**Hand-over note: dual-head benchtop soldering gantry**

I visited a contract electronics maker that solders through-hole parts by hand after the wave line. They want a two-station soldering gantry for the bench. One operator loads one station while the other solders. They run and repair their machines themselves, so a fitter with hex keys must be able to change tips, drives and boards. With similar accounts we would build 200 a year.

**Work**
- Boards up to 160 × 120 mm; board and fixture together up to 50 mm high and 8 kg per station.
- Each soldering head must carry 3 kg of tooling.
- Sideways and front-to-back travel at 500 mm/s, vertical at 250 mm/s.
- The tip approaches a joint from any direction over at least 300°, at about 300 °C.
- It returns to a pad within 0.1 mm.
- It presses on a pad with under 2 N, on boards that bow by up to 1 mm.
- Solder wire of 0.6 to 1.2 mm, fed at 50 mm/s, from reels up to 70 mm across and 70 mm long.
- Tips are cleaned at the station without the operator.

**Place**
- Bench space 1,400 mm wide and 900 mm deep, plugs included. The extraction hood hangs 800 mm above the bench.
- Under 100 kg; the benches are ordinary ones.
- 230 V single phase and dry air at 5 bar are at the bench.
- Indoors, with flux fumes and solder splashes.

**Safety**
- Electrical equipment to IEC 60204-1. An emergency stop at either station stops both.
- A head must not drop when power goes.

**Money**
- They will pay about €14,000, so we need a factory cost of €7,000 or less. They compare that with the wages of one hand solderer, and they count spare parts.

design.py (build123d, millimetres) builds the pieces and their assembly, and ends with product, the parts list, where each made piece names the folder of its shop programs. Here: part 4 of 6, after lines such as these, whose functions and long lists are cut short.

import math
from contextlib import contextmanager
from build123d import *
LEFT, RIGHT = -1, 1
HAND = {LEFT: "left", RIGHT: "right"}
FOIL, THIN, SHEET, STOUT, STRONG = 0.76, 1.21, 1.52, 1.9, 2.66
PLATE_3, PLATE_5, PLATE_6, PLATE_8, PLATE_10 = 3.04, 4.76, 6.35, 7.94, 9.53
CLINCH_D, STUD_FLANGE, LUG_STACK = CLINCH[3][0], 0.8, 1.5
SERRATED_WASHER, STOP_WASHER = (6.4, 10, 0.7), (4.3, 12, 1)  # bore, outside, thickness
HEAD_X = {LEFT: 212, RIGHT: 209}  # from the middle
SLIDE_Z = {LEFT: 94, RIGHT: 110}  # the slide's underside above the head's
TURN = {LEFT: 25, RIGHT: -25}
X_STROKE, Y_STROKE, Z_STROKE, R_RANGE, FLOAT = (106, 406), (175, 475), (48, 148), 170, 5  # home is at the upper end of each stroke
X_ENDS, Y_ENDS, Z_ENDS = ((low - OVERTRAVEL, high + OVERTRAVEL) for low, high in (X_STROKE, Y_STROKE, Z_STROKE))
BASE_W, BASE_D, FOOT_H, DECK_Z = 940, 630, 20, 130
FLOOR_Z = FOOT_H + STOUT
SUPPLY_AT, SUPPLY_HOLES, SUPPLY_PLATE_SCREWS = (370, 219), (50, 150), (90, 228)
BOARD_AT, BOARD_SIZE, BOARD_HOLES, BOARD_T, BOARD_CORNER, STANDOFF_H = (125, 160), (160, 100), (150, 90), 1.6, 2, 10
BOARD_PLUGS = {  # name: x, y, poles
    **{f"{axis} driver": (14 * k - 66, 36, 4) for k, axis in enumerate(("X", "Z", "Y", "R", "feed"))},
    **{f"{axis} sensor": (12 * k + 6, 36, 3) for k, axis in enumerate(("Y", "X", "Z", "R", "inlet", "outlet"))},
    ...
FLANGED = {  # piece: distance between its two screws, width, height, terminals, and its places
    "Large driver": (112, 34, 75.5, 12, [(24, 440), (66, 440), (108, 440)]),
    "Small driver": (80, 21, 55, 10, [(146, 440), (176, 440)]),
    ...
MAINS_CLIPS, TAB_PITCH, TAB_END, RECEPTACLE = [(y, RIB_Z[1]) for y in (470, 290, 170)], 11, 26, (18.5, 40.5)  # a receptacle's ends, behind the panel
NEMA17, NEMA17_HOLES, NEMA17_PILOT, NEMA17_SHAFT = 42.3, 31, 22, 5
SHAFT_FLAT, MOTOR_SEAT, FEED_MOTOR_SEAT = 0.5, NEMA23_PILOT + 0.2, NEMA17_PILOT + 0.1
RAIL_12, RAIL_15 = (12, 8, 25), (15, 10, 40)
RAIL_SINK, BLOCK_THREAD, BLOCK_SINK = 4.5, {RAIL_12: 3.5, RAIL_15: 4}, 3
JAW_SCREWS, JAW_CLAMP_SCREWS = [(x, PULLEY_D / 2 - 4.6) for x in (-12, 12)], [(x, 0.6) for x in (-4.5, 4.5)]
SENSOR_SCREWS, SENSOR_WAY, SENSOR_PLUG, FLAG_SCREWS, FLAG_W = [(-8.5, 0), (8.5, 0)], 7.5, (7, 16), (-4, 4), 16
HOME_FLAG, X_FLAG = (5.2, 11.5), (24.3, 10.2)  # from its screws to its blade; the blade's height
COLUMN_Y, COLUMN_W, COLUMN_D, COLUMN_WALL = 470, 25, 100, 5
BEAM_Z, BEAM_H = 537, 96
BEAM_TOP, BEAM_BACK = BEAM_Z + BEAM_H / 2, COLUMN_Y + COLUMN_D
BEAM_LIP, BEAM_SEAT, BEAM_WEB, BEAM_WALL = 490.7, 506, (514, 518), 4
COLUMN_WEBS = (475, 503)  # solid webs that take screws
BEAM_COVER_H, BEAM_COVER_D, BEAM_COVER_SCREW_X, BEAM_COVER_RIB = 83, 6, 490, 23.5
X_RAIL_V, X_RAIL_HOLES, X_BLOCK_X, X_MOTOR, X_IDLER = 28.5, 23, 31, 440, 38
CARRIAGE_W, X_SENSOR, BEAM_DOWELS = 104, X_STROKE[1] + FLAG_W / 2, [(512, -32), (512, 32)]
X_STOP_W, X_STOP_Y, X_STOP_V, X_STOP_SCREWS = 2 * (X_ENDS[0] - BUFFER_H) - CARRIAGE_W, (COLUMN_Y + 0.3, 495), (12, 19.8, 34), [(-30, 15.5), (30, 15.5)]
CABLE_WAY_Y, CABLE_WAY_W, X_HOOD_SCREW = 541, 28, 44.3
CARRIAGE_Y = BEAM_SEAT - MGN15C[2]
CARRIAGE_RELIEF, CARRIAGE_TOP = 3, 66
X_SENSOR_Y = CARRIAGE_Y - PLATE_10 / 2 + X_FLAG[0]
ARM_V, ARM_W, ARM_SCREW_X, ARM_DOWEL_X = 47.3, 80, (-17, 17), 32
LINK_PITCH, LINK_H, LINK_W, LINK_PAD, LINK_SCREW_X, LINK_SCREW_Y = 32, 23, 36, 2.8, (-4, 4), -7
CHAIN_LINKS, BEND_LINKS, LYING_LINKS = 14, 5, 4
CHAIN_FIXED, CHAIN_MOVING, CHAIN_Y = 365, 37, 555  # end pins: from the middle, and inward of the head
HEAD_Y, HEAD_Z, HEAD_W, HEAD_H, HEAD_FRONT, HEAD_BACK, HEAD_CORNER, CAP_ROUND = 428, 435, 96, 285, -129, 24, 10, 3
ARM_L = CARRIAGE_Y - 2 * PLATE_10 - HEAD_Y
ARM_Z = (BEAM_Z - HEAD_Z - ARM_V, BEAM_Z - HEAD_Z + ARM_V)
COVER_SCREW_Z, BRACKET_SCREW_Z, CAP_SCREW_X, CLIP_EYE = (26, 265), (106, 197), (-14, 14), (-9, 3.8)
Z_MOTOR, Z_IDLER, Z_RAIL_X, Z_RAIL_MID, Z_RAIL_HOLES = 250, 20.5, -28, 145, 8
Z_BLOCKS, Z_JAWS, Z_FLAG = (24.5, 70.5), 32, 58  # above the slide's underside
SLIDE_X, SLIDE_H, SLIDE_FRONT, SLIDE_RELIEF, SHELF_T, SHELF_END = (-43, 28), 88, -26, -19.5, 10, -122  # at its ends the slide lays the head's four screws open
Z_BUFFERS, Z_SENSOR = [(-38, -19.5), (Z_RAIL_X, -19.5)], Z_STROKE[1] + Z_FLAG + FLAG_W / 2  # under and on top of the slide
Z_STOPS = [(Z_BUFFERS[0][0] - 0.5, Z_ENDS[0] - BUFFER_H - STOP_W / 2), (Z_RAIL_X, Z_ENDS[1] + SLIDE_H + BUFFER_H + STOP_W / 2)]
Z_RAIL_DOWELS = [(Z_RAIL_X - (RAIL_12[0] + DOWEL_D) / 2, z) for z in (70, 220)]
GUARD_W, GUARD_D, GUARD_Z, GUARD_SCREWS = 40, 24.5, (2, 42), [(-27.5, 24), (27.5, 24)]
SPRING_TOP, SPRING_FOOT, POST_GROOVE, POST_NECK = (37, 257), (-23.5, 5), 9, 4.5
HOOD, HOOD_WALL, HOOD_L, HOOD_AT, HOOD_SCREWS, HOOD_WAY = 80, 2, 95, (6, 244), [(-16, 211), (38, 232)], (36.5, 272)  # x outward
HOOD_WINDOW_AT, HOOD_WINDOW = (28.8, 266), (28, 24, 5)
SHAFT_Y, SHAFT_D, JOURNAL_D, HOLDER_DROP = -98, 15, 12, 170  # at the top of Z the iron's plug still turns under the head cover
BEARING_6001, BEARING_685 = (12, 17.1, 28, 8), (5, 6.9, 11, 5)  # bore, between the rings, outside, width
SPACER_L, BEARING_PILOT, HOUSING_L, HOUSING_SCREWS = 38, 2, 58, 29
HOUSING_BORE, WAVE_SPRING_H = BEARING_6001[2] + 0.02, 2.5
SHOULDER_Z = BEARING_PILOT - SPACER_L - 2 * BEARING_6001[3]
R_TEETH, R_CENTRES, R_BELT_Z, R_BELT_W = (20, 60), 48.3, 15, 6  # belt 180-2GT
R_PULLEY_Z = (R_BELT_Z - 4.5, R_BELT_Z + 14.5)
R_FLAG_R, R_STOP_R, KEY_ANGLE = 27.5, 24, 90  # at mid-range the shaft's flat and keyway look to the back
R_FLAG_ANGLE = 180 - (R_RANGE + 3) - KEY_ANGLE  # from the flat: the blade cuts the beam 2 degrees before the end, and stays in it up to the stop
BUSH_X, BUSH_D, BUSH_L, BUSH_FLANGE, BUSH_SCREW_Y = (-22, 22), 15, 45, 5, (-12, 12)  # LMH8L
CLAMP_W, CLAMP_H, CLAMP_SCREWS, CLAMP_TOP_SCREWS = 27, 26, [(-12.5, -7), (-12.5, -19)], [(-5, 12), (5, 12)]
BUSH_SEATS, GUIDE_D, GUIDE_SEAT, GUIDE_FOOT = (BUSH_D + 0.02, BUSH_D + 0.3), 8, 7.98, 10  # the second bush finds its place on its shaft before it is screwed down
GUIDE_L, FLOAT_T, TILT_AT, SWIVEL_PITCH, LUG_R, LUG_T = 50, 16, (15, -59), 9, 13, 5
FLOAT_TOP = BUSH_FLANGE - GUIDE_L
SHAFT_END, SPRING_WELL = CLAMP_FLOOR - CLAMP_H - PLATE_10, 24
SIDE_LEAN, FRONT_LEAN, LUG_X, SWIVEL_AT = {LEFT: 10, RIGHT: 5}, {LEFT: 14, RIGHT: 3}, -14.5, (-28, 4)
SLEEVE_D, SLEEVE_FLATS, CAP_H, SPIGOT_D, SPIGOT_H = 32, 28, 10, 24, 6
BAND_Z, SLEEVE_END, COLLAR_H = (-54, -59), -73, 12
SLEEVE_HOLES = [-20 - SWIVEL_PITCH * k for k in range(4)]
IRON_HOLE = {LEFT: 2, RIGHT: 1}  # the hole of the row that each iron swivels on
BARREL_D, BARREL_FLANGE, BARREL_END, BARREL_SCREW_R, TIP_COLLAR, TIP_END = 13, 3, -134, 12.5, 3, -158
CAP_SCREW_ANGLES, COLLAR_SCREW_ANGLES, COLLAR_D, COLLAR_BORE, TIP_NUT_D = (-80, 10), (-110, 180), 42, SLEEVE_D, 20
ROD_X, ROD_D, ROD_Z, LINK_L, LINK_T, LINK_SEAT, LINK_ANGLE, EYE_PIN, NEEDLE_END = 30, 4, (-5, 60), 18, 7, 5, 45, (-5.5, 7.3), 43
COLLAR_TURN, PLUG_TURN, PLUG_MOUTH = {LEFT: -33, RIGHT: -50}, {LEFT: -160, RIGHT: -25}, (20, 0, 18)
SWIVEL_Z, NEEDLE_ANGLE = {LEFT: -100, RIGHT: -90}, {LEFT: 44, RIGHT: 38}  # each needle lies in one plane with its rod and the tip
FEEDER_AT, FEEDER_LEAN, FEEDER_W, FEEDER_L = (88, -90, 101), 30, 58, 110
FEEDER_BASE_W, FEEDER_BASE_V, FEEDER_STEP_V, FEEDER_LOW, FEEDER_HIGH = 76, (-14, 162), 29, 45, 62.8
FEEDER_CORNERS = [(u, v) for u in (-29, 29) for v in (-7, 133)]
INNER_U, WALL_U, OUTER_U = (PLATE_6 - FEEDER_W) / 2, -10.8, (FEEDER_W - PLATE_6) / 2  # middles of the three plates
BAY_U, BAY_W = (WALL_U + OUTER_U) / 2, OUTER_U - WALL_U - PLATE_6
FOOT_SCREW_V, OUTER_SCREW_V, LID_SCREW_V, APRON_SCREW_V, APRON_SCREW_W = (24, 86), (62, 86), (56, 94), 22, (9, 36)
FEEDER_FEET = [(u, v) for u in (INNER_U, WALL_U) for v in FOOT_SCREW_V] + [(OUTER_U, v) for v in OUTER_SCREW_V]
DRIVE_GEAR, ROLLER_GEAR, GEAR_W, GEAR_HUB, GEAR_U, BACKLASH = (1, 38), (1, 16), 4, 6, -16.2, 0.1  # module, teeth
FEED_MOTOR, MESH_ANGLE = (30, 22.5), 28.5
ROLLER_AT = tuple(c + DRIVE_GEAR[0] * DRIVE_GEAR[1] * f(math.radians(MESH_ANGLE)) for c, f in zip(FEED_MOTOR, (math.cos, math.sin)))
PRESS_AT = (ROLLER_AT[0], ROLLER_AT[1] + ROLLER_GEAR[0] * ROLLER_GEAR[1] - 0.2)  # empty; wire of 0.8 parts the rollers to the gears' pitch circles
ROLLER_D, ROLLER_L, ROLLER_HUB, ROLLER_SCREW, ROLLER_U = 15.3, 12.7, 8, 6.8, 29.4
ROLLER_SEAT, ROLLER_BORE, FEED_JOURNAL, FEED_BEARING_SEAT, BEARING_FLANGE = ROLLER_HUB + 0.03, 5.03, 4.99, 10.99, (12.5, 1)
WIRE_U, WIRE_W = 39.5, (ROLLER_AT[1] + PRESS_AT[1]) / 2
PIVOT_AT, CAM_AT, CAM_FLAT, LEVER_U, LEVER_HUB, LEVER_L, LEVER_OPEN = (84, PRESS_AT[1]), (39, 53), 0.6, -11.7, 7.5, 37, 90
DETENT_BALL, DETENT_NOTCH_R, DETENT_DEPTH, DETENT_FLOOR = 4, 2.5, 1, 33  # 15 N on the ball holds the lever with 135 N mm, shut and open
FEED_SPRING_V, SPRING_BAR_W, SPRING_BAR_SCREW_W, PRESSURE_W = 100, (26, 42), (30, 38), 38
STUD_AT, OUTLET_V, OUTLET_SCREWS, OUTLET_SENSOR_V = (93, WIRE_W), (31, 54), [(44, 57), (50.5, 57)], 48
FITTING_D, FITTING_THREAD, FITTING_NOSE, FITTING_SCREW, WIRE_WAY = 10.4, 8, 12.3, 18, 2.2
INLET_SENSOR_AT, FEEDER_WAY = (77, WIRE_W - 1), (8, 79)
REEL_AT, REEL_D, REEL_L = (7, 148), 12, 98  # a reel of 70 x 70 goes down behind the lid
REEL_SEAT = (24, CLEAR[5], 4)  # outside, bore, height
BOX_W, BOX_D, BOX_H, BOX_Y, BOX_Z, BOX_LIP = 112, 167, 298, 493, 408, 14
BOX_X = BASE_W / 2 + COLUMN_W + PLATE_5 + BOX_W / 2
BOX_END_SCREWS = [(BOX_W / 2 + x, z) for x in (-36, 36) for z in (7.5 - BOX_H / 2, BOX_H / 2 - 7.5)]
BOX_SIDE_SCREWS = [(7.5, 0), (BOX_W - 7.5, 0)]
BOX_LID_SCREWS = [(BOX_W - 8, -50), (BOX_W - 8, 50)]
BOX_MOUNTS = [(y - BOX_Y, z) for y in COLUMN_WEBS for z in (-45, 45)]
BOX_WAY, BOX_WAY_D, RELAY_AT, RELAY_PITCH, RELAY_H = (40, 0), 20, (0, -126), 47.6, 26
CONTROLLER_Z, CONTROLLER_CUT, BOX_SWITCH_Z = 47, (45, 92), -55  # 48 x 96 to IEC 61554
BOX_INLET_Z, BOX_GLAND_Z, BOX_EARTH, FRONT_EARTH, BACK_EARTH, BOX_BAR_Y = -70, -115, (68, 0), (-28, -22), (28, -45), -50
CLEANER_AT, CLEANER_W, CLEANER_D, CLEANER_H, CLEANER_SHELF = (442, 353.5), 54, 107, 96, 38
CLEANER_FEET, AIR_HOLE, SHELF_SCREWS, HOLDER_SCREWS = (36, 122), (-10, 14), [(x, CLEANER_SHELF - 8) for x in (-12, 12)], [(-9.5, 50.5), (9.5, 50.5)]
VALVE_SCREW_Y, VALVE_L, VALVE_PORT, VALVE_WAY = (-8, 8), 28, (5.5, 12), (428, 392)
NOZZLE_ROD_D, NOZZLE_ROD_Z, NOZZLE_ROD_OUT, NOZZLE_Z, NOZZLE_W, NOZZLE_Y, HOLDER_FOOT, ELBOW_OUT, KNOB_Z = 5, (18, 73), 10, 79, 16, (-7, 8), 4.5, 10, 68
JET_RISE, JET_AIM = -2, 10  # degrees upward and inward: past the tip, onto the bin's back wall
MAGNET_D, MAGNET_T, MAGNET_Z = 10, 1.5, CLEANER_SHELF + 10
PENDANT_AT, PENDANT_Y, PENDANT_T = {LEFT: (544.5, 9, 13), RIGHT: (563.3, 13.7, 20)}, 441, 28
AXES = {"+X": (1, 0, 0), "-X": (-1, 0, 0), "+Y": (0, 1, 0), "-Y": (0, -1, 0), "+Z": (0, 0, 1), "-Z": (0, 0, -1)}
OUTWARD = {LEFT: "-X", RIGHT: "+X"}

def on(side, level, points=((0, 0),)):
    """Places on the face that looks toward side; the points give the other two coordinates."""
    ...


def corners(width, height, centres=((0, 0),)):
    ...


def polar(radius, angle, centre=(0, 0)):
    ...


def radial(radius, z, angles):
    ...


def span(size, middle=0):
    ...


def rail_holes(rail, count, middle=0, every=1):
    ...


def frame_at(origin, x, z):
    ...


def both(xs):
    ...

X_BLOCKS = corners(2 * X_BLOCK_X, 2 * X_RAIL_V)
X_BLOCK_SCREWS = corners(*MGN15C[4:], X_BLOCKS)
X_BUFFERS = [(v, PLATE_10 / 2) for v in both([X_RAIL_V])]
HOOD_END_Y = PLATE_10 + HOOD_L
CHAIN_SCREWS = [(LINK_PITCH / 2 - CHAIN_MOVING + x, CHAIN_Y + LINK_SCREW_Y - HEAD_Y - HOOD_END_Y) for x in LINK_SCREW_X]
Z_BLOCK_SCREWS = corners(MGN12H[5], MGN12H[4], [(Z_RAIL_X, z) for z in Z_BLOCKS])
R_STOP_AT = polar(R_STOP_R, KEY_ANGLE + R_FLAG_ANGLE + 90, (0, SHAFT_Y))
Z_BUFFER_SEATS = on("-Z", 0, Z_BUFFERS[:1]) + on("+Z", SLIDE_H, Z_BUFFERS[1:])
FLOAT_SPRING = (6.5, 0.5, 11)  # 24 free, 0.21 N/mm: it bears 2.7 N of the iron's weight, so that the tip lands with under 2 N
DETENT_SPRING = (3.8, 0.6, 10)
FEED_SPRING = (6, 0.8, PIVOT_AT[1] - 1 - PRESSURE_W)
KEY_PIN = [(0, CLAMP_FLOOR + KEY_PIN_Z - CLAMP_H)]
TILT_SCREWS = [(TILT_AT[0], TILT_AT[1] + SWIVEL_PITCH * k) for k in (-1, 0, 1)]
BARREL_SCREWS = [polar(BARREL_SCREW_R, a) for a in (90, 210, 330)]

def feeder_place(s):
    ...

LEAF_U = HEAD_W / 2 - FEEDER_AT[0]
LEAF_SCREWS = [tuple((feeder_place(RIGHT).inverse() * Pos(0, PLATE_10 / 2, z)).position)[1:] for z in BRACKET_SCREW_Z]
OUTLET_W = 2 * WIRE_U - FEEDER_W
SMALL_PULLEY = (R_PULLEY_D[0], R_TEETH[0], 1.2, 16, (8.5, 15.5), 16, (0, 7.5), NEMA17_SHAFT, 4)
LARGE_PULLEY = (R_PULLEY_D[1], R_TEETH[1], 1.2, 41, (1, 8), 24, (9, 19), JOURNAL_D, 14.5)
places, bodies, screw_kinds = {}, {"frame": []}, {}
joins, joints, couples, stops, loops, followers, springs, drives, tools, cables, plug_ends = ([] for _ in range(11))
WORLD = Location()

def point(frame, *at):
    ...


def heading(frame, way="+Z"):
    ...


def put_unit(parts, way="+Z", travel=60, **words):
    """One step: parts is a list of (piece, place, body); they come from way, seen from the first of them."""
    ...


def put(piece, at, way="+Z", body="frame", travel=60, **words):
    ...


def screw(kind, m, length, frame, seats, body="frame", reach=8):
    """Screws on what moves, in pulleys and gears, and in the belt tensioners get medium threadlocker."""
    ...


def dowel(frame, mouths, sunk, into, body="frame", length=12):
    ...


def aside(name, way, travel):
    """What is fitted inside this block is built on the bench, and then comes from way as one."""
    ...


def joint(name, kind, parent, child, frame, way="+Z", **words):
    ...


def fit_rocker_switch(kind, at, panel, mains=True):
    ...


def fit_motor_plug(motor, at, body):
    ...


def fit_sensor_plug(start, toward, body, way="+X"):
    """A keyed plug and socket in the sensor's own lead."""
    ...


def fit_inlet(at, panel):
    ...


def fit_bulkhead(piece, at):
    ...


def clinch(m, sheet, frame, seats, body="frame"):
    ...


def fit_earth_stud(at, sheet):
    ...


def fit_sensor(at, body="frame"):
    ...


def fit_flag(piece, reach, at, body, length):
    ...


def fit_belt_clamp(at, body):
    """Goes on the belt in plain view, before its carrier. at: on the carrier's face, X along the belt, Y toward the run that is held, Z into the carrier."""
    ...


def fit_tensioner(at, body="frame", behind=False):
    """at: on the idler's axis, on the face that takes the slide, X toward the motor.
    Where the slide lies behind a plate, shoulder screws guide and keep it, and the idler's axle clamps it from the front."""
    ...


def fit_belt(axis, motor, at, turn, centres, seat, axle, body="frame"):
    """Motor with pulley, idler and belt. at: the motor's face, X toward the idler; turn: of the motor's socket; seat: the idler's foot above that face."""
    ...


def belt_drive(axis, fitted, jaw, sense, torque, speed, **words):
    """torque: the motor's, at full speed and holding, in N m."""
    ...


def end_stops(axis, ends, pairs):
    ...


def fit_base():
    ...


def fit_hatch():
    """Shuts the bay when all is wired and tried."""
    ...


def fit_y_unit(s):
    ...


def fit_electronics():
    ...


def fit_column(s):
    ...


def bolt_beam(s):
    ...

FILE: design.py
def fit_portal():
    beam = Pos(0, 0, BEAM_Z)
    fit_column(LEFT)
    with aside("beam", AXES["+X"], 60):
        profile = put("Beam", beam)
        put("X rail", [beam * at for at in on("-Y", BEAM_SEAT, [(0, v) for v in both([X_RAIL_V])])])
        screw("Cap", 3, 12, beam, on("-Y", BEAM_SEAT - RAIL_15[1] + RAIL_SINK, [(x, v) for x in rail_holes(RAIL_15, X_RAIL_HOLES, 0, 2) for v in both([X_RAIL_V])]))
        for s in HAND:
            put("X block", [beam * at for at in on("-Y", BEAM_SEAT, [(s * (HEAD_X[s] + x), v) for x, v in X_BLOCKS])], OUTWARD[s], f"head {HAND[s]}", 340)
            dowel(beam, on(OUTWARD[s], s * BASE_W / 2, BEAM_DOWELS), 6.5, profile)
    bolt_beam(LEFT)
    fit_column(RIGHT)
    bolt_beam(RIGHT)
    middle = put("X stop", [beam * Rot(0, turn, 0) for turn in (180, 0)], "-Y")[0]
    screw("Cap", 4, 50, beam, on("-Y", X_STOP_Y[0], [(x, k * v) for x, v in X_STOP_SCREWS for k in (-1, 1)]))
    for s in HAND:
        axis, head = f"X {HAND[s]}", f"head {HAND[s]}"
        cap = Pos(s * (BASE_W + COLUMN_W) / 2, COLUMN_Y, BEAM_TOP)
        put("Column cap", cap)
        screw("Flat", 3, 10, cap, on("+Z", PLATE_3, [(0, y - COLUMN_Y) for y in COLUMN_WEBS]))
        fit_sensor(Pos(s * X_SENSOR, X_SENSOR_Y, BEAM_TOP))
        fit_sensor_plug(*spots(WORLD, *X_SENSOR_RUN, s=s), "frame", "+Z")
        fit_tensioner(beam * frame_at((s * X_IDLER, BEAM_WEB[0], 0), OUTWARD[s], "-Y"))
        fitted = fit_belt(axis, "Axis motor", beam * frame_at((s * X_MOTOR, BEAM_WEB[1], 0), OUTWARD[-s], "-Y"), 90, X_MOTOR - X_IDLER, BEAM_WEB[1] - BEAM_WEB[0] + PLATE_6, 25)
        at = beam * on("-Y", CARRIAGE_Y, [(s * HEAD_X[s], 0)])[0]
        jaw = fit_belt_clamp(at * Pos(0, 0, CARRIAGE_RELIEF), head)
        with aside(f"{axis} carriage", AXES["-Y"], 80):
            put("Carriage", at, body=head)
            buffers = [put("Buffer", [at * seat for seat in on(OUTWARD[k], k * CARRIAGE_W / 2, X_BUFFERS)], body=head)[0] for k in (-s, s)]
        screw("Cap", 3, 10, at, on("+Z", PLATE_10 - BLOCK_SINK, X_BLOCK_SCREWS), head)
        screw("Flat", 3, 12, at, on("+Z", PLATE_10, JAW_SCREWS), head)
        flag = Pos(s * HEAD_X[s], X_SENSOR_Y, BEAM_Z + CARRIAGE_TOP + FOIL)
        put("X flag", flag, body=head)
        screw("Button", 3, 6, flag, on("+Z", 0, [(x, -X_FLAG[0]) for x in FLAG_SCREWS]), head)
        hood = Pos(s * X_MOTOR, BEAM_BACK, BEAM_Z)
        put("X motor hood", hood, "+Y")
        screw("Button", 3, 5, hood, on("+Y", THIN, [(0, v) for v in both([X_HOOD_SCREW])]))
        ends = [x - HEAD_X[s] for x in X_ENDS]
        joint(axis, "slide", "frame", head, at, OUTWARD[s], range=ends, after={f"Z {HAND[s]}": Z_STROKE[1] - SLIDE_Z[s]})  # the iron is lifted to pass over the cleaner
        end_stops(axis, ends, zip(buffers, (middle, f"Column {HAND[s]}-1")))
        belt_drive(axis, fitted, jaw, -s, (0.8, 2.0), 500)
    cover = Pos(0, COLUMN_Y, BEAM_Z)
    put("Beam cover", cover, "-Y")  # for service the heads come off their doweled arms, and it comes off forward
    screw("Flat", 3, 12, cover, on("-Y", -BEAM_COVER_D, corners(2 * BEAM_COVER_SCREW_X, 2 * BEAM_COVER_RIB)))


def head_place(s):
    return Pos(s * HEAD_X[s], HEAD_Y, HEAD_Z)


def spindle_place(s):
    return head_place(s) * Pos(0, SHAFT_Y, SLIDE_Z[s])


def z_spring_ends(s):
    """The grooves of its two posts, and the coil's length between them."""
    foot, top = Vector(SLIDE_X[1] + POST_GROOVE, SPRING_FOOT[0], SLIDE_Z[s] + SPRING_FOOT[1]), Vector(SPRING_TOP[0], -POST_GROOVE, SPRING_TOP[1])
    return foot, top, (top - foot).length


def fit_head(s):
    axis, head, slide, at = f"Z {HAND[s]}", f"head {HAND[s]}", f"slide {HAND[s]}", head_place(s)
    carried = at * Pos(0, 0, SLIDE_Z[s])
    for k, z in enumerate(ARM_Z):
        with aside(f"{head} arm {k + 1}", AXES["-Y"], 60):
            arm = put("Carriage arm", at * Pos(0, PLATE_10, z), body=head)
            dowel(at, on("-Y", PLATE_10, [(ARM_DOWEL_X, z)]), 6.5, arm, head)
            dowel(at, on("+Y", PLATE_10 + ARM_L, [(ARM_DOWEL_X, z)]), 6.5, arm, head)
    with aside(f"{head} plate", AXES["-Y"], 200):
        plate = put("Back plate", at, body=head)
        fit_tensioner(at * frame_at((0, PLATE_10, Z_IDLER), "+Z", "+Y"), head, behind=True)
        dowel(at, on("-Y", 0, Z_RAIL_DOWELS), PLATE_10, plate, head)
    screw("Cap", 5, 55, at, on("-Y", 5.2, [(x, z) for x in ARM_SCREW_X for z in ARM_Z]), head)
    put("Z rail", at * frame_at((Z_RAIL_X, 0, Z_RAIL_MID), "+Z", "-Y"), body=head)
    screw("Cap", 3, 10, at, on("-Y", RAIL_SINK - RAIL_12[1], [(Z_RAIL_X, z) for z in rail_holes(RAIL_12, Z_RAIL_HOLES, Z_RAIL_MID)]), head)
    put("Z block", [carried * frame_at((Z_RAIL_X, 0, z), "+Z", "-Y") for z in Z_BLOCKS], "+X", slide, 220)
    posts = put("Z stop", [at * seat for seat in on("-Y", 0, Z_STOPS)], body=head)
    screw("Button", 5, 35, at, on("-Y", SLIDE_FRONT, Z_STOPS), head)
    fit_sensor(at * frame_at((0, 0, Z_SENSOR), "+Z", "-Y"), head)
    fit_sensor_plug(*spots(at, (0, 16, Z_SENSOR), (0, 50, Z_SENSOR)), head)
    put("Spring post", at * on("-Y", 0, [SPRING_TOP])[0], body=head)
    fitted = fit_belt(axis, "Brake motor", at * frame_at((0, PLATE_10, Z_MOTOR), "-Z", "-Y"), 90 - 90 * s, Z_MOTOR - Z_IDLER, PLATE_10, 35, head)
    put("Idler guard", at, "-Y", head)
    screw("Button", 3, 6, at, on("-Y", -THIN, GUARD_SCREWS), head)
    anchor = carried * frame_at((0, SLIDE_RELIEF, Z_JAWS), "-Z", "-Y")
    jaw = fit_belt_clamp(anchor, slide)
    with aside(slide, AXES["-Y"], 60):
        angle = put("Z slide", carried, body=slide)
        buffers = [put("Buffer", carried * seat, body=slide) for seat in Z_BUFFER_SEATS]
        fit_flag("Home flag", HOME_FLAG[0], carried * frame_at((0, SLIDE_RELIEF, Z_FLAG), "-Z", "-Y"), slide, 6)
        dowel(carried, on("+Z", SHELF_T, [R_STOP_AT]), 6, angle, slide, 24)
        put("Spring post", carried * on("+X", SLIDE_X[1], [SPRING_FOOT])[0], body=slide)
    screw("Cap", 3, 16, carried, on("-Y", SLIDE_FRONT, Z_BLOCK_SCREWS), slide)
    screw("Flat", 3, 12, anchor, on("+Z", SLIDE_RELIEF - SLIDE_FRONT, JAW_SCREWS), slide)
    foot, top, _ = z_spring_ends(s)
    spring = put(f"Z spring {HAND[s]}", at * Plane(foot, x_dir=AXES["+X"], z_dir=top - foot).location, "+X", head, 30)
    springs.append({"copy": spring, "from": [head, point(at, *top)], "to": [slide, point(at, *foot)]})
    ends = [z - SLIDE_Z[s] for z in Z_ENDS]
    joint(axis, "slide", head, slide, spindle_place(s), range=ends, after={f"X {HAND[s]}": X_STROKE[0] - HEAD_X[s]})  # beside the table it can go right down
    end_stops(axis, ends, zip(buffers, posts))
    belt_drive(axis, fitted, jaw, 1, (0.72, 1.2), 250, brake=True)


def fit_bearing(size, at, fixed, turning, way="+Z"):
    return put_unit([(f"Bearing {size} outer", at, fixed), (f"Bearing {size} inner", at, turning)], way)


def fit_spindle(s):
    axis, slide, spindle, at = f"R {HAND[s]}", f"slide {HAND[s]}", f"spindle {HAND[s]}", spindle_place(s)
    motor, keyed, width = at * Pos(0, R_CENTRES), at * Rot(0, 0, TURN[s] + KEY_ANGLE), BEARING_6001[3]
    with aside(f"{axis} motor", AXES["-Z"], 120):
        by = put_unit([("R motor", motor, slide), ("R motor shaft", motor, f"{axis} rotor")])
        small = put("Small pulley", motor * Pos(0, 0, R_BELT_Z - 12), body=f"{axis} rotor")
        screw("Set", 3, 5, motor, radial(NEMA17_SHAFT / 2 - SHAFT_FLAT + 5, R_BELT_Z - 12 + SMALL_PULLEY[-1], [0]), f"{axis} rotor")
    screw("Cap", 3, 14, motor, on("+Z", SHELF_T, corners(NEMA17_HOLES, NEMA17_HOLES)), slide)
    fit_motor_plug(by[0], motor, slide)
    # The wave spring pushes the lower outer ring up, through both rows of balls, against the shelf: 150 N of preload at any length of the stack.
    # The outer rings are set in retaining compound, which cures under that load.
    with aside(spindle, AXES["-Z"], 60):
        housing = put("Spindle housing", at, body=slide)
        put("Wave spring", at * Pos(0, 0, SHOULDER_Z - WAVE_SPRING_H), body=slide)
        lower, _ = fit_bearing(6001, at * Pos(0, 0, SHOULDER_Z), slide, spindle)
        put("Inner spacer", at * Pos(0, 0, SHOULDER_Z + width), body=spindle)
        upper, _ = fit_bearing(6001, at * Pos(0, 0, BEARING_PILOT - width), slide, spindle)
        put("Shaft", keyed, "-Z", spindle, 120)
    joins.extend([ring, housing, "glue"] for ring in (lower, upper))
    screw("Cap", 3, 12, at, on("-Z", -5, corners(HOUSING_SCREWS, HOUSING_SCREWS)), slide, 60)
    put("Pulley spacer", at * Pos(0, 0, BEARING_PILOT), body=spindle)
    large = put("Large pulley", keyed * Pos(0, 0, R_PULLEY_Z[0]), body=spindle)
    belt = put("R belt", motor * Pos(0, 0, R_BELT_Z) * Rot(0, 0, -90), body=slide, in_place="threaded")  # endless: walked over the flanges while the motor is slack
    put("R flag", keyed * Pos(0, 0, R_PULLEY_Z[1]) * Rot(0, 0, R_FLAG_ANGLE), body=spindle)
    put("Shaft nut", at * Pos(0, 0, R_PULLEY_Z[1] + STOUT), body=spindle)
    screw("Set", 3, 6, keyed, radial(JOURNAL_D / 2 - SHAFT_FLAT + 6, R_PULLEY_Z[0] + LARGE_PULLEY[-1], [0]), spindle)
    fit_sensor(at * Pos(-R_FLAG_R, 0, SHELF_T) * Rot(0, 0, 90), slide)
    fit_sensor_plug(*spots(at * Pos(0, -SHAFT_Y, -1), *R_SENSOR_RUN), slide)
    ratio = R_TEETH[1] / R_TEETH[0]
    joint(axis, "hinge", slide, spindle, at, range=[-R_RANGE - TURN[s], R_RANGE - TURN[s]])
    joint(f"{axis} rotor", "hinge", slide, f"{axis} rotor", motor)
    couples.append({"follows": f"{axis} rotor", "drive": axis, "ratio": ratio, "between": [small, large], "belt": belt})
    drives.append({"joint": axis, "by": by, "rated": 0.25 * ratio, "peak": 0.42 * ratio, "speed": 720})


def fit_head_covers(s):
    head, at = f"head {HAND[s]}", head_place(s)
    pillars = [(s * x, z) for x, z in HOOD_SCREWS]
    put("Hood pillar", [at * seat for seat in on("+Y", PLATE_10, pillars)], body=head, travel=150)
    put("Z motor hood", at * on("+Y", PLATE_10, [(s * HOOD_AT[0], HOOD_AT[1])])[0], body=head, travel=150)
    end = at * Pos(0, HOOD_END_Y)
    with aside(f"hood end {HAND[s]}", AXES["+Y"], 60):
        sheet = put(f"Hood end {HAND[s]}", end, body=head)
        clinch(3, sheet, end, on("+Z", HOOD_AT[1] + HOOD / 2, [(s * x, y) for x, y in CHAIN_SCREWS]), head)
        put("Edge trim", end * on("+Y", STOUT, [(s * HOOD_WINDOW_AT[0], HOOD_WINDOW_AT[1])])[0], body=head, travel=10)
    screw("Button", 4, 10, at, on("+Y", HOOD_END_Y + STOUT, pillars), head)
    put("Head cover", at, "-Y", head, 170)
    for side in HAND:
        screw("Button", 3, 6, at, on(OUTWARD[side], side * HEAD_W / 2, [(PLATE_10 / 2, z) for z in COVER_SCREW_Z]), head)
    lower, clip = on(OUTWARD[-s], -s * HEAD_W / 2, [(PLATE_10 / 2, z) for z in BRACKET_SCREW_Z])
    put("Cable clip", at * clip, body=head)
    screw("Button", 4, 10, at, [lower, clip * Pos(0, 0, 2)], head)
    put("Head cap", at * Pos(0, 0, HEAD_H), body=head)
    screw("Flat", 4, 12, at, on("+Z", HEAD_H + PLATE_5, [(x, PLATE_10 / 2) for x in CAP_SCREW_X]), head)


def chain_angles(head_x):
    """Each link's angle, from lying on the beam (0) round the bend to the upper run (180), with the head so far from the middle."""
    radius = BEND_LINKS * LINK_PITCH / math.pi
    lower = (CHAIN_FIXED - head_x + CHAIN_MOVING + (CHAIN_LINKS - BEND_LINKS) * LINK_PITCH) / 2

    def track(run):
        turn = min(max(run - lower, 0) / radius, math.pi)
        return min(run, lower) + radius * math.sin(turn) - max(run - lower - math.pi * radius, 0), radius * (1 - math.cos(turn))

    pins = [track(k * LINK_PITCH) for k in range(CHAIN_LINKS + 1)]
    return [math.degrees(math.atan2(b[1] - a[1], b[0] - a[0])) for a, b in zip(pins, pins[1:])]


def chain_places(s):
    """The fixed end, the links and the moving end, each on the pin of the one before."""
    at = Pos(s * (CHAIN_FIXED + LINK_PITCH), CHAIN_Y, BEAM_TOP + LINK_PAD + LINK_H / 2) * Rot(0, 0, 90 + 90 * s)
    angles, row = [0, *chain_angles(HEAD_X[s])], [at]
    for before, angle in zip(angles, angles[1:]):
        row.append(row[-1] * Pos(LINK_PITCH, 0, 0) * Rot(0, before - angle, 0))
    under_flange = HEAD_Z + HOOD_AT[1] + HOOD / 2 - STOUT
    return row + [Pos(s * (HEAD_X[s] - CHAIN_MOVING), CHAIN_Y, under_flange - LINK_PAD - LINK_H / 2) * Rot(0, 0, 90 + 90 * s) * Rot(0, 180, 0)]


def fit_chain(s):
    head, (fixed, *links, moving), angles = f"head {HAND[s]}", chain_places(s), chain_angles(HEAD_X[s])
    seats = on("+Z", 2 - LINK_H / 2, [(LINK_PITCH / 2 + x, -s * LINK_SCREW_Y) for x in LINK_SCREW_X])
    last, parent = put("Chain end", fixed), "frame"
    screw("Flat", 3, 8, fixed, seats)
    put("Chain end", moving, body=head, travel=40)
    screw("Flat", 3, 10, moving, seats, head)
    for k, at in enumerate(links):
        body = f"chain {HAND[s]} {k + 1}" if k >= LYING_LINKS else "frame"
        link = put("Chain link", at, body=body, in_place="opened")
        if body == "frame":
            joins.append([link, last, "linked"])  # these links never leave the beam; their pins snap into eyes like the others'
        else:
            bent = angles[k] - angles[k - 1]
            joint(body, "hinge", parent, body, at, "-Y", range=[-3 - bent, 45 - bent], limp=True)
        last, parent = link, body
    loops.append({"between": [parent, head], "at": point(moving), "axis": AXES["+Y"]})


def holder_place(s):
    return spindle_place(s) * Pos(0, 0, -HOLDER_DROP) * Rot(0, 0, TURN[s])


def bracket_place(s):
    return holder_place(s) * Pos(TILT_AT[0], -FLOAT_T / 2, TILT_AT[1]) * Rot(0, SIDE_LEAN[s], 0)


def iron_place(s):
    return bracket_place(s) * Pos(LUG_X - SLEEVE_FLATS / 2, *SWIVEL_AT) * Rot(FRONT_LEAN[s], 0, 0) * Pos(0, 0, -SLEEVE_HOLES[IRON_HOLE[s]])


def swivel_places(s):
    """The two eye pins, X along what they hold, Z toward the link; and the link."""
    first = iron_place(s) * Rot(0, 0, COLLAR_TURN[s]) * on("-Y" if s == LEFT else "+Y", 0, [(ROD_X, SWIVEL_Z[s])])[0]
    second = first * Pos(*polar(LINK_L, s * LINK_ANGLE)) * Rot(0, 0, s * (NEEDLE_ANGLE[s] - 90))
    return first * Rot(0, 0, 90), second, first * Pos(0, 0, EYE_PIN[1] - LINK_SEAT) * Rot(0, 0, s * LINK_ANGLE)


def plug_place(s):
    return iron_place(s) * Pos(0, 0, 2) * Rot(0, 0, PLUG_TURN[s])

def fit_iron(s):
    spindle, body = f"spindle {HAND[s]}", f"iron {HAND[s]}"
    at, bracket, iron = holder_place(s), bracket_place(s), iron_place(s)
    clamp, collar = at * Pos(0, 0, -PLATE_10), iron * Rot(0, 0, COLLAR_TURN[s]) * Pos(0, 0, BAND_Z[1])
    with aside(f"holder {HAND[s]}", AXES["-Z"], 60):
        plate = put("Bush plate", at, body=spindle)
        grip = put("Shaft clamp", clamp, "-Z", spindle)
        dowel(clamp, on("+Y", 16, KEY_PIN), 10, grip, spindle, 10)
        screw("Cap", 3, 16, at, on("+Z", 0, CLAMP_TOP_SCREWS), spindle)
        spring = put("Float spring", at * Pos(0, 0, SHAFT_END), body=spindle)
        screw("Cap", 4, 40, at, on("+Z", SHAFT_END + FLOAT_SPRING[2]), body, 30)  # hangs the iron on the spring; its two nuts set the tip's force
        put("Nut M4", at * Pos(0, 0, FLOAT_TOP), "-Z", body)
        bushes, shafts = zip(*(put_unit([("Ball bush", at * Pos(x, 0), spindle), ("Guide shaft", at * Pos(x, 0, FLOAT_TOP), body)], travel=80) for x in BUSH_X))
        floating = put("Float block", at, "-Z", body)
        joins.extend([shaft, floating, "press"] for shaft in shafts)
        screw("Cap", 3, 10, at, on("+Z", BUSH_FLANGE - 3.2, [(x, y) for x in BUSH_X for y in BUSH_SCREW_Y]), spindle)
        put("Nut M4", at * on("-Z", FLOAT_TOP - GUIDE_FOOT)[0], body=body)
        washers = put("Stop washer", [at * Pos(x, 0, BUSH_FLANGE) for x in BUSH_X], body=body)
        screw("Button", 4, 8, at, on("+Z", BUSH_FLANGE + STOP_WASHER[2], [(x, 0) for x in BUSH_X]), body)
    screw("Cap", 4, 25, clamp, on("+X", CLAMP_W / 2, CLAMP_SCREWS), spindle)
    joins.append([grip, f"Shaft-{len(places['Shaft clamp'])}", "clamp"])
    springs.append({"copy": spring, "from": [spindle, point(at, 0, 0, SHAFT_END)], "to": [body, point(at, 0, 0, SHAFT_END + FLOAT_SPRING[2])]})
    joint(f"float {HAND[s]}", "slide", spindle, body, at * Pos(BUSH_X[0], 0, -20), range=[0, FLOAT])
    end_stops(f"float {HAND[s]}", (0, FLOAT), [(washers[0], bushes[0]), (floating, bushes[0])])
    put("Angle bracket", bracket, "-Y", body)
    screw("Cap", 3, 12, at, on("-Y", -FLOAT_T / 2 - LUG_T, TILT_SCREWS), body)
    with aside(body, heading(at, "-Y"), 80):
        put("Sleeve", iron, body=body)
        put("Heater socket", iron, "-Z", body)
        put("Collar", collar, "-Z", body, 110)
        for seat in radial((SLEEVE_D - 0.1) / 2 + 6, -COLLAR_H / 2, COLLAR_SCREW_ANGLES):
            screw("Cap", 3, 6, collar, [seat], body)
        put("Barrel", iron, "-Z", body, 100)
        screw("Cap", 3, 10, iron, on("-Z", SLEEVE_END - BARREL_FLANGE, BARREL_SCREWS), body)
        tip, _ = put_unit([("Tip", iron * Pos(0, 0, BARREL_END), body), ("Heater", iron, body)], "-Z", 100)
        put("Tip nut", iron * Pos(0, 0, BARREL_END), "-Z", body)
        put("Sleeve cap", iron, body=body)
        for seat in radial((SPIGOT_D - 0.1) / 2 + 5, SPIGOT_H / 2 - CAP_H, CAP_SCREW_ANGLES):
            screw("Cap", 3, 5, iron, [seat], body)
        put("Round socket", iron, body=body)
        put("Elbow plug", plug_place(s), body=body)  # only its coupling ring turns
        first, second, link = swivel_places(s)
        with aside(f"wire guide {HAND[s]}", heading(iron, "-Z"), 60):
            put("Swivel link", link, body=body)
            put("Eye pin", [first, second], "-Z", body)
            screw("Button", 3, 6, link, on("+Z", LINK_T, [(0, 0), (LINK_L, 0)]), body)
            put("Guide rod", collar * Pos(ROD_X, 0, SWIVEL_Z[s] + ROD_Z[0] - BAND_Z[1]), body=body)
            put("Needle", second * Rot(0, 90, 0), body=body)
            screw("Set", 3, 3, first, on("-Z", -ROD_D / 2 - 3), body)
            screw("Cap", 3, 5, second, on("-Z", -ROD_D / 2 - 5), body)
        screw("Cap", 3, 10, collar, on("+X", ROD_X + ROD_D / 2 + 10, [(0, -COLLAR_H / 2)]), body)
    screw("Cap", 3, 10, iron, on("+X", SLEEVE_FLATS / 2 + LUG_T, [(0, z) for z in SLEEVE_HOLES[IRON_HOLE[s] - 1:IRON_HOLE[s] + 2]]), body)
    tools.append({"on": tip, "at": point(iron, 0, 0, TIP_END), "payload_kg": 3})


def outlet_place(s):
    return head_place(s) * feeder_place(s) * on("-Y", OUTLET_V[0], [(s * WIRE_U, WIRE_W)])[0] * Rot(0, 0, 90)


def fit_feeder(s):
    hand, head, at = HAND[s], f"head {HAND[s]}", head_place(s) * feeder_place(s)
    feed, rotor, rocker, press, lever, detent = (f"{part} {hand}" for part in ("feed", "feed rotor", "rocker", "press roller", "lever", "detent"))
    out, back = OUTWARD[s], OUTWARD[-s]

    def across(u, spot, way=out):
        """A place on a shaft of the feeder, u outward; its X points away from the base."""
        return at * frame_at((s * u, *spot), "+Z", way)

    def fit_gear(spot, body, turn):
        gear_at = across(GEAR_U, spot, back) * Rot(0, 0, turn)
        gear = put("Drive gear", gear_at, body=body)
        screw("Set", 3, 4, gear_at, radial(2.5 - SHAFT_FLAT + 4, GEAR_W + GEAR_HUB / 2, [0]), body)
        return gear

    def fit_roller(spot, body, way, turn, gear_turn):
        with aside(f"{body} set", heading(at, way), 40):
            roller = put("Feed roller", across(ROLLER_U, spot) * Rot(0, 0, turn), body=body)
            gear = put("Roller gear", across(ROLLER_U, spot) * Rot(0, 0, gear_turn), "-Z", body)
        joins.append([gear, roller, "press"])
        return gear

    with aside(f"feeder bracket {hand}", AXES[out], 60):
        bracket = put(f"Feeder bracket {hand}", at, body=head)
        clinch(4, bracket, at, on("-Z", -PLATE_5 - STRONG, FEEDER_CORNERS), head)
        put("Feeder grommet", at * Pos(s * FEEDER_WAY[0], FEEDER_WAY[1], -PLATE_5), body=head, travel=20)
    screw("Button", 4, 12, at, on(out, s * (LEAF_U + STRONG), LEAF_SCREWS), head)
    mesh, half_tooth = s * (90 - MESH_ANGLE), 180 / DRIVE_GEAR[1]
    wall_face, (bay_in, bay_out) = WALL_U - PLATE_6 / 2, span(BAY_W, BAY_U)
    bar_screws = [(FEED_SPRING_V, w) for w in SPRING_BAR_SCREW_W]
    well, notch = (at * Pos(s * WALL_U, CAM_AT[0], w) for w in (DETENT_FLOOR, CAM_AT[1] - LEVER_HUB + DETENT_DEPTH - DETENT_BALL / 2))
    with aside(f"feeder {hand}", heading(at), 120):
        wall = put("Feeder wall", at * Pos(s * WALL_U, 0), body=head)
        ring, _ = fit_bearing(685, across(bay_in + BEARING_FLANGE[1], ROLLER_AT, back), head, feed, "-Z")
        joins.append([ring, wall, "press"])
        joins.append([put("Rocker pin", across(wall_face, PIVOT_AT), body=head), wall, "press"])
        motor = across(bay_in, FEED_MOTOR, back)
        case = motor * Rot(0, 0, 90 - 90 * s)
        by = put_unit([("Feed motor", case, head), ("Feed motor shaft", motor * Rot(0, 0, mesh + half_tooth), rotor)], "-Z")
        screw("Button", 3, 10, motor, on("+Z", PLATE_6, corners(NEMA17_HOLES, NEMA17_HOLES)), head)
        fit_motor_plug(by[0], case, head)
        put("Feed shaft", across(0, ROLLER_AT) * Rot(0, 0, -mesh), body=feed, travel=80)
        put("Spring bar", at * Pos(s * BAY_U, FEED_SPRING_V), out, head)
        screw("Button", 3, 12, at, on(back, s * wall_face, bar_screws), head)
        gears = [fit_gear(FEED_MOTOR, rotor, mesh + half_tooth), fit_gear(ROLLER_AT, feed, mesh)]
        put(f"Feeder inner plate {hand}", at * Pos(s * INNER_U, 0), back, head)
        detent_spring = put("Detent spring", well, body=head)
        ball = put("Detent ball", notch, body=detent)
        with aside(lever, heading(at, out), 70):
            cam = put("Cam shaft", across(0, CAM_AT), body=lever)
            handle = put("Lever", at * Pos(s * LEVER_U, *CAM_AT), back, lever)
            joins.append([put("Lever pin", at * on("+Y", CAM_AT[0] - 6, [(s * LEVER_U, CAM_AT[1])])[0], body=lever, travel=20), cam, "press"])
        lifted = {"at": point(across(0, PIVOT_AT)), "axis": heading(at, "-X"), "angle": 3}  # its nose passes over the cam's journal
        arm = put("Rocker", at * Pos(s * BAY_U, 0), body=rocker, turn=lifted, path=[[60 * c for c in heading(at, out)]])
        spring = put("Feed spring", at * Pos(s * BAY_U, FEED_SPRING_V, PRESSURE_W), "-Z", head)
        screw("Set", 8, 10, at, on("-Z", PRESSURE_W - 10, [(s * BAY_U, FEED_SPRING_V)]), head)
        put("Feeder base", at * Pos(0, 0, -PLATE_5 / 2) * Rot(0, 90 - 90 * s, 0), (0, 0, -s), head)
        screw("Button", 3, 10, at, on("-Z", -PLATE_5, [(s * u, v) for u, v in FEEDER_FEET[:4]]), head)
        with aside(f"outer plate {hand}", heading(at, out), 60):
            outer = put("Feeder outer plate", at * Pos(s * OUTER_U, 0), out, head)
            ring, _ = fit_bearing(685, across(bay_out - BEARING_FLANGE[1], ROLLER_AT), head, feed, "-Z")
            put("Guide stud", at * frame_at((s * FEEDER_W / 2, *STUD_AT), "+Y", out), body=head)
            screw("Button", 3, 10, at, on(back, s * bay_out, [STUD_AT]), head)
        joins.append([ring, outer, "press"])
        screw("Button", 3, 12, at, on(out, s * FEEDER_W / 2, bar_screws), head)
        screw("Button", 3, 10, at, on("-Z", -PLATE_5, [(s * u, v) for u, v in FEEDER_FEET[4:]]), head)
        lower = fit_roller(ROLLER_AT, feed, out, -mesh, 0)
        screw("Set", 3, 4, across(ROLLER_U, ROLLER_AT), radial(2.5 - SHAFT_FLAT + 4, ROLLER_SCREW, [-mesh]), feed)
        upper = fit_roller(PRESS_AT, press, "+Z", 0, 180 / ROLLER_GEAR[1])
        put("Roller axle", across(bay_out - 0.2, PRESS_AT), body=rocker)
        with aside(f"outlet {hand}", heading(at, out), 40):
            put("Outlet block", at * Pos(s * WIRE_U, 0), body=head)
            put("Wire sensor", at * on("-Z", WIRE_W - 1.5, [(s * WIRE_U, OUTLET_SENSOR_V)])[0], body=head)
            put("Nut M4", at * on("-Z", WIRE_W - 9, [(s * WIRE_U, OUTLET_SENSOR_V)])[0], body=head)
        screw("Cap", 3, 25, at, on(out, s * (WIRE_U + OUTLET_W / 2), OUTLET_SCREWS), head)
        put("Outlet fitting", outlet_place(s), body=head)
        screw("Set", 3, 3, outlet_place(s), radial(TUBE / 2 + 3, FITTING_SCREW, [0]), head)
        put("Wire sensor", across(WIRE_U - 1.5, INLET_SENSOR_AT, back), "-Z", head)
        put("Nut M4", across(FEEDER_W / 2, INLET_SENSOR_AT), body=head)
        put(f"Feeder apron {hand}", at, "-Y", head)
        screw("Button", 3, 6, at, on("+Z", FEEDER_LOW + THIN, [(s * INNER_U, APRON_SCREW_V)]), head)
        screw("Button", 3, 6, at, on("-Y", 0, [(s * INNER_U, w) for w in APRON_SCREW_W]), head)
        put(f"Feeder lid {hand}", at, body=head)
        screw("Button", 3, 6, at, on("+Z", FEEDER_HIGH + THIN, [(u, v) for u in (INNER_U, OUTER_U) for v in LID_SCREW_V]), head)
        put("Reel seat", at * Pos(s * REEL_AT[0], REEL_AT[1]), body=head)  # the post rises at 30 degrees: its weight keeps the reel here
        put("Reel post", at * Pos(s * REEL_AT[0], REEL_AT[1], REEL_SEAT[2]), body=head)
        screw("Button", 5, 16, at, on("-Z", -PLATE_5, [(s * REEL_AT[0], REEL_AT[1])]), head)
    screw("Button", 4, 10, at, on("+Z", 0, FEEDER_CORNERS), head)
    for start, end in WIRE_SENSOR_RUNS.values():
        fit_sensor_plug(*spots(at, (Vector(start) + Vector(end)) / 2, start, s=s), head)
    joint(feed, "hinge", head, feed, across(BAY_U, ROLLER_AT, "+X"))
    joint(rotor, "hinge", head, rotor, across(0, FEED_MOTOR, "+X"))
    joint(lever, "hinge", head, lever, across(0, CAM_AT, "+X"), range=[0, LEVER_OPEN], holds_by=[ball, handle])
    joint(detent, "slide", head, detent, notch, range=[-DETENT_DEPTH, 0])
    joint(rocker, "hinge", head, rocker, across(BAY_U, PIVOT_AT, "-X"), range=[0, 4])
    joint(press, "hinge", rocker, press, across(WIRE_U, PRESS_AT, "+X"))
    couples.extend([{"follows": rotor, "drive": feed, "ratio": -1, "between": gears}, {"follows": press, "drive": feed, "ratio": -1, "between": [upper, lower]}])
    followers.extend([{"joint": rocker, "between": [arm, cam], "toward": -1}, {"joint": detent, "between": [ball, handle], "toward": 1}])
    springs.append({"copy": detent_spring, "from": [head, point(well)], "to": [detent, point(well, 0, 0, DETENT_SPRING[2])]})
    springs.append({"copy": spring, "from": [head, point(at, s * BAY_U, FEED_SPRING_V, PRESSURE_W)], "to": [rocker, point(at, s * BAY_U, FEED_SPRING_V, PRESSURE_W + FEED_SPRING[2])]})
    drives.append({"joint": feed, "by": by, "rated": 0.2, "peak": 0.3, "speed": 420})


def box_place(s):
    return Pos(s * (BASE_W / 2 + COLUMN_W + PLATE_5), BOX_Y, BOX_Z) * Rot(0, 90 - 90 * s, 0)


def heater_supply_place(s):
    return box_place(s) * on("-X", BOX_W - SHEET)[0] * Rot(0, 0, 90 + 90 * s)


def fit_box(s):
    at = box_place(s)
    front, back = Pos(s * BOX_X, BOX_Y - BOX_D / 2, BOX_Z), Pos(s * BOX_X, BOX_Y + BOX_D / 2 + SHEET, BOX_Z)
    put("Box spacer", at, "+X")
    inside, bar_pitch = BOX_D / 2 - SHEET, FLANGED["Earth bar"][0]
    nuts = corners(RELAY_PITCH, 2 * RELAY_AT[1], [(RELAY_AT[0], 0)]) + [(BOX_BAR_Y, z) for z in span(bar_pitch)]

    def behind_lips(points):
        return on("+Y", -inside, points) + on("-Y", inside, points)

    with aside(f"box shell {HAND[s]}", AXES[OUTWARD[s]], 60):
        shell = put("Box shell", at)
        fit_earth_stud(at * on("+X", SHEET, [BOX_EARTH])[0], shell)
        clinch(3, shell, at, behind_lips(BOX_END_SCREWS + BOX_SIDE_SCREWS[:1]) + on("-X", 0, nuts))
        put("Grommet", at * on("+X", SHEET, [BOX_WAY])[0], travel=20)
    screw("Button", 4, 16, at, on("+X", SHEET, BOX_MOUNTS))
    for piece, spot, turn, pitch in (("Heater relay", (RELAY_AT[0], s * RELAY_AT[1]), 90, RELAY_PITCH), ("Lead terminals", (RELAY_AT[0], -s * RELAY_AT[1]), 90, RELAY_PITCH),
                                     ("Earth bar", (BOX_BAR_Y, 0), 0, bar_pitch)):
        seat = at * on("+X", SHEET, [spot])[0] * Rot(0, 0, turn)
        put(piece, seat, travel=130)
        screw("Button", 3, 6, seat, on("+Z", 3, [(0, y) for y in span(pitch)]))
    with aside(f"box lid {HAND[s]}", AXES[OUTWARD[s]], 60):
        lid = put("Box lid", at)
        fit_earth_stud(at * on("-X", BOX_W - SHEET, [BOX_EARTH])[0], lid)
        clinch(3, lid, at, behind_lips(BOX_SIDE_SCREWS[1:]) + on("-Z", BOX_H / 2 - 2 * SHEET, BOX_LID_SCREWS) + on("+Z", 2 * SHEET - BOX_H / 2, BOX_LID_SCREWS))
        put("Heater supply", heater_supply_place(s))
        screw("Button", 4, 6, at, on("+X", BOX_W, corners(*SUPPLY_HOLES)))
    for k, end in ((-1, "-Z"), (1, "+Z")):
        screw("Button", 3, 6, at, on(end, k * BOX_H / 2, BOX_LID_SCREWS))
    with aside(f"box back {HAND[s]}", AXES["+Y"], 70):
        panel = put("Box back", back)
        fit_earth_stud(back * on("-Y", -SHEET, [(s * BACK_EARTH[0], BACK_EARTH[1])])[0], panel)
        fit_inlet(back * on("+Y", 0, [(0, BOX_INLET_Z)])[0], panel)
        alarm = back * on("+Y", 0, [(0, BOX_GLAND_Z)])[0]
        fit_bulkhead("Round socket", alarm)
        put("Round plug", alarm)
    with aside(f"box front {HAND[s]}", AXES["-Y"], 60):
        panel = put("Box front", front)
        fit_earth_stud(front * on("+Y", 0, [(s * FRONT_EARTH[0], FRONT_EARTH[1])])[0], panel)
        fit_rocker_switch("Heater", front * on("-Y", -SHEET, [(0, BOX_SWITCH_Z)])[0], panel)
    for j, face in ((-1, "-Y"), (1, "+Y")):
        screw("Button", 3, 6, at, on(face, j * (BOX_D / 2 + SHEET), BOX_END_SCREWS + BOX_SIDE_SCREWS))
    joins.append([put("Temperature controller", front * on("-Y", -SHEET, [(0, CONTROLLER_Z)])[0], travel=80), panel, "snap"])


def nozzle_place(s):
    return Pos(s * CLEANER_AT[0], CLEANER_AT[1] - CLEANER_D / 2 - NOZZLE_ROD_OUT, DECK_Z + NOZZLE_Z) * Rot(0, 0, s * JET_AIM)


def elbow_place(s):
    return nozzle_place(s) * frame_at((s * NOZZLE_W / 2, 0, 0), "-Z", OUTWARD[s])


def valve_place(s):
    return Pos(s * (CLEANER_AT[0] - CLEANER_FEET[0] / 2), CLEANER_AT[1], DECK_Z) * Rot(0, 0, 90 - 90 * s)


def fit_cleaner(s):
    at, nozzle, inner, drawer = Pos(s * CLEANER_AT[0], CLEANER_AT[1], DECK_Z), nozzle_place(s), -s * CLEANER_FEET[0] / 2, f"bin {HAND[s]}"
    put("Air valve", valve_place(s))
    screw("Cap", 3, 25, at, on("+Z", 20, [(inner, y) for y in VALVE_SCREW_Y]))
    with aside(f"cleaner {HAND[s]}", AXES["+Z"], 60):
        shell = put("Cleaner shell", at)
        clinch(3, shell, at, on("+Y", SHEET - CLEANER_D / 2, HOLDER_SCREWS))
        put("Grommet", at * on("-Y", -CLEANER_D / 2, [AIR_HOLE])[0], travel=20)
        magnet = put("Magnet", at * on("-X", CLEANER_W / 2 - SHEET, [(0, MAGNET_Z)])[0])
        joins.append([magnet, shell, "glue"])
        shelf = put("Cleaner shelf", at, "-X")
        clinch(3, shelf, at, on("-Y", CLEANER_D / 2 - 2 * SHEET, SHELF_SCREWS))
        screw("Button", 3, 5, at, on("+Y", CLEANER_D / 2, SHELF_SCREWS))
    screw("Button", 3, 6, at, on("+Z", SHEET, [(inner, y) for y in span(CLEANER_FEET[1])]))
    holder = at * Pos(0, -CLEANER_D / 2, HOLDER_SCREWS[0][1])
    put("Rod holder", holder, "-Y")
    screw("Button", 3, 8, at, on("-Y", -CLEANER_D / 2 - HOLDER_FOOT, HOLDER_SCREWS))
    put("Nozzle rod", nozzle * Pos(0, 0, NOZZLE_ROD_Z[0] - NOZZLE_Z), travel=90)
    screw("Set", 3, 4, holder, on("-Y", -NOZZLE_ROD_OUT - NOZZLE_ROD_D / 2 - 4))
    with aside(f"nozzle {HAND[s]}", AXES["+Z"], 40):
        put("Nozzle", nozzle)
        screw("Set", 5, 5, nozzle, on(OUTWARD[-s], -s * NOZZLE_W / 2))  # a plug, set in thread sealant
        put("Air elbow", elbow_place(s))
    screw("Set", 3, 4, nozzle, on("-Y", -NOZZLE_ROD_D / 2 - 4, [(0, -10.5)]))
    with aside(drawer, AXES["-X"], 60):
        tray = put("Bin", at * Pos(0, 0, CLEANER_SHELF), body=drawer)
        put("Knob", at * on("-X", -CLEANER_W / 2, [(0, KNOB_Z)])[0], body=drawer)
        screw("Button", 3, 5, at, on("+X", FOIL - CLEANER_W / 2, [(0, KNOB_Z)]), drawer)
    joint(drawer, "slide", "frame", drawer, at * Pos(0, 0, CLEANER_SHELF), "-X", range=[0, CLEANER_W], comes_out=True, holds_by=[magnet, tray])


def pendant_place(s):
    x, z, lean = PENDANT_AT[s]
    return Pos(s * x, PENDANT_Y, z) * Rot(0, -s * lean, 0)


def fit_machine():
    fit_base()
    for s in HAND:
        fit_y_unit(s)
    fit_electronics()
    fit_portal()
    for s in HAND:
        for fit in (fit_head, fit_spindle, fit_head_covers, fit_chain, fit_iron, fit_feeder, fit_box, fit_cleaner):
            fit(s)
        put_unit([(piece, pendant_place(s), "frame") for piece in ("Pendant", "Pendant handle", "Pendant screen", "Pendant keys")], "-Y", 18)
        lay_cables(s)
    fit_hatch()


# ---------------------------------------------------------------- Cables and tubes

BEND = 3.6  # radius of a laid cable's bends, in diameters
STRAND, WIRE, SIGNAL, POWER, MOTOR, LEAD, TUBE, PENDANT_CORD = 1.6, 2.5, 3.5, 4, 5, 5.5, 4, 6
BLACK, GREY, RED, BROWN, BLUE, EARTH = (f"{colour} plastic" for colour in ("black", "grey", "red", "#6b4423", "blue", "#9ab820"))
LEAD_FINISH = {LEFT: "#cdced3 plastic", RIGHT: "#606062 plastic"}
LANES = {  # the bundle that climbs the column and runs through the chain: diameter, place across and in the plane of its bends
    "heater": (LEAD, -11, 0), "X motor": (MOTOR, 2.6, 5.4), "Z motor": (MOTOR, -5.7, -2.6), "R motor": (POWER, -5.4, 2.4), "feed motor": (POWER, 2.5, -3),
    "brake": (SIGNAL, -1.3, -3.9), "X sensor": (SIGNAL, 2.3, 1), "Z sensor": (SIGNAL, -1.3, -0.3), "R sensor": (SIGNAL, -1.4, 3.3),
    "inlet sensor": (SIGNAL, 6.3, -2.4), "outlet sensor": (SIGNAL, 6.1, 1.3), "earth": (WIRE, -2, 6.6),
}
RISER_X, OVER_MOTOR_Z, BUNDLE_Y, ON_STUD = 484.5, 575, CHAIN_Y + 2, STUD_FLANGE + 1
DRIVERS = {"X": ("Large driver", 0), "Z": ("Large driver", 1), "Y": ("Large driver", 2), "R": ("Small driver", 0), "feed": ("Small driver", 1)}
X_SENSOR_RUN = [(X_SENSOR + 14, 526, BEAM_TOP + 5), (X_SENSOR + 45, 526, BEAM_TOP + 5)]  # the straight runs that carry the sensors' plugs
R_SENSOR_RUN = [(-36, -70, 45), (-36, -70, 14)]
WIRE_SENSOR_RUNS = {"inlet": [(3, INLET_SENSOR_AT[0], -70), (3, *INLET_SENSOR_AT)], "outlet": [(WIRE_U + 5, 137, -50), (WIRE_U + 3, 100, 5)]}
LEAD_LOOP = {LEFT: [(-159, 392, 540), (-159, 345, 450), (-144, 312, 384), (-108, 265, 347), (-120, 222, 372), (-169, 214, 389), (-212, 240, 378)],
             RIGHT: [(138, 412, 564), (87, 385, 490), (59, 345, 404), (74, 305, 339), (106, 272, 319), (143, 238, 346), (178, 222, 380), (205, 244, 372)]}
TUBE_LOOP = {LEFT: [(-325, 266, 484), (-292, 232, 400), (-240, 205, 357), (-158, 200, 328), (-122, 243, 295)],
             RIGHT: [(361, 260, 484), (382, 230, 396), (360, 210, 341), (301, 198, 324), (227, 192, 327), (194, 212, 303)]}


def spots(frame, *points, s=1):
    """Points of a frame in the world; s mirrors them for the left half."""
    return [Vector(point(frame, s * x, y, z)) for x, y, z in points]


def laid(d, way, body="frame"):
    """Stations along straight runs from corner to corner, with the corners rounded."""
    stations = [(body, way[0], way[1] - way[0])]
    for k in range(1, len(way) - 1):
        come, go = way[k] - way[k - 1], way[k + 1] - way[k]
        room = min(come.length * (0.9 if k == 1 else 0.48), go.length * (0.9 if k == len(way) - 2 else 0.48))
        come, go, half = come.normalized(), go.normalized(), math.radians(come.get_angle(go)) / 2
        reach = min(BEND * d * max(math.tan(half), 0.5), room)
        stations.append((body, way[k] - come * reach, come))
        if half > 0.4:
            stations.append((body, way[k] + (go - come).normalized() * reach * math.tan(half / 2), come + go))
        stations.append((body, way[k] + go * reach, go))
    return stations + [(body, way[-1], way[-1] - way[-2])]


def draped(way, body):
    return [(body, at, None) for at in way]


def cable(d, finish, stations):
    """A draped station takes its direction from its neighbours. An in-line plug parts the cable in two."""
    for k, ((body, a, way), (_, b, _)) in enumerate(zip(stations, stations[1:])):
        for ends in plug_ends if d == SIGNAL else ():
            near, far = sorted(ends, key=lambda end: (end - a).length)
            if (near - a).length + SENSOR_PLUG[1] + (b - far).length < (b - a).length + 0.001:
                cable(d, finish, stations[:k + 1] + [(body, near, way)])
                return cable(d, finish, [(body, far, way)] + stations[k + 1:])
    through = []
    for k, (body, at, way) in enumerate(stations):
        if way is None:
            way = (stations[k + 1][1] - at).normalized() + (at - stations[k - 1][1]).normalized()
        through.append([body, [round(c, 2) for c in at], [round(c, 3) for c in way.normalized()]])
    cables.append({"d": d, "finish": finish, "through": through})


def wire(d, finish, *legs):
    """From one terminal, by any corners, to another; a terminal is its contact and the corners that lead away from it."""
    cable(d, finish, laid(d, [at for leg in (*legs[:-1], legs[-1][::-1]) for at in leg]))


def pair(*legs, apart=2.5):
    """A red and a black strand, side by side."""
    for side, finish in ((-1, RED), (1, BLACK)):
        wire(STRAND, finish, *([at + Vector(side * apart / 2, 0, 0) for at in leg] for leg in legs))


def rising(at, z):
    return [at, Vector(at.X, at.Y, z)]


def terminal_offset(k, pitch, count):
    return (k % count - (count - 1) / 2) * (pitch - 16) / count


def terminal(s, piece, number, k, z):
    pitch, _, height, count, where = FLANGED[piece]
    x, y = where[number]
    return rising(Vector(s * x, y + terminal_offset(k, pitch, count), FLOOR_Z + height), z)


def board_plug(s, name, z):
    x, y, _ = BOARD_PLUGS[name]
    return rising(Vector(s * BOARD_AT[0] + x, BOARD_AT[1] + y, FOOT_H + STANDOFF_H + BOARD_T), z)


def supply_terminal(at, k, rise):
    return spots(at, (9.5 * k, -100, 14), (9.5 * k, -100, rise))


def rocker_tab(at, i, j, out):
    return spots(at, *((i * TAB_PITCH / 2, j * TAB_PITCH / 2, -z) for z in (TAB_END - 1, out)))
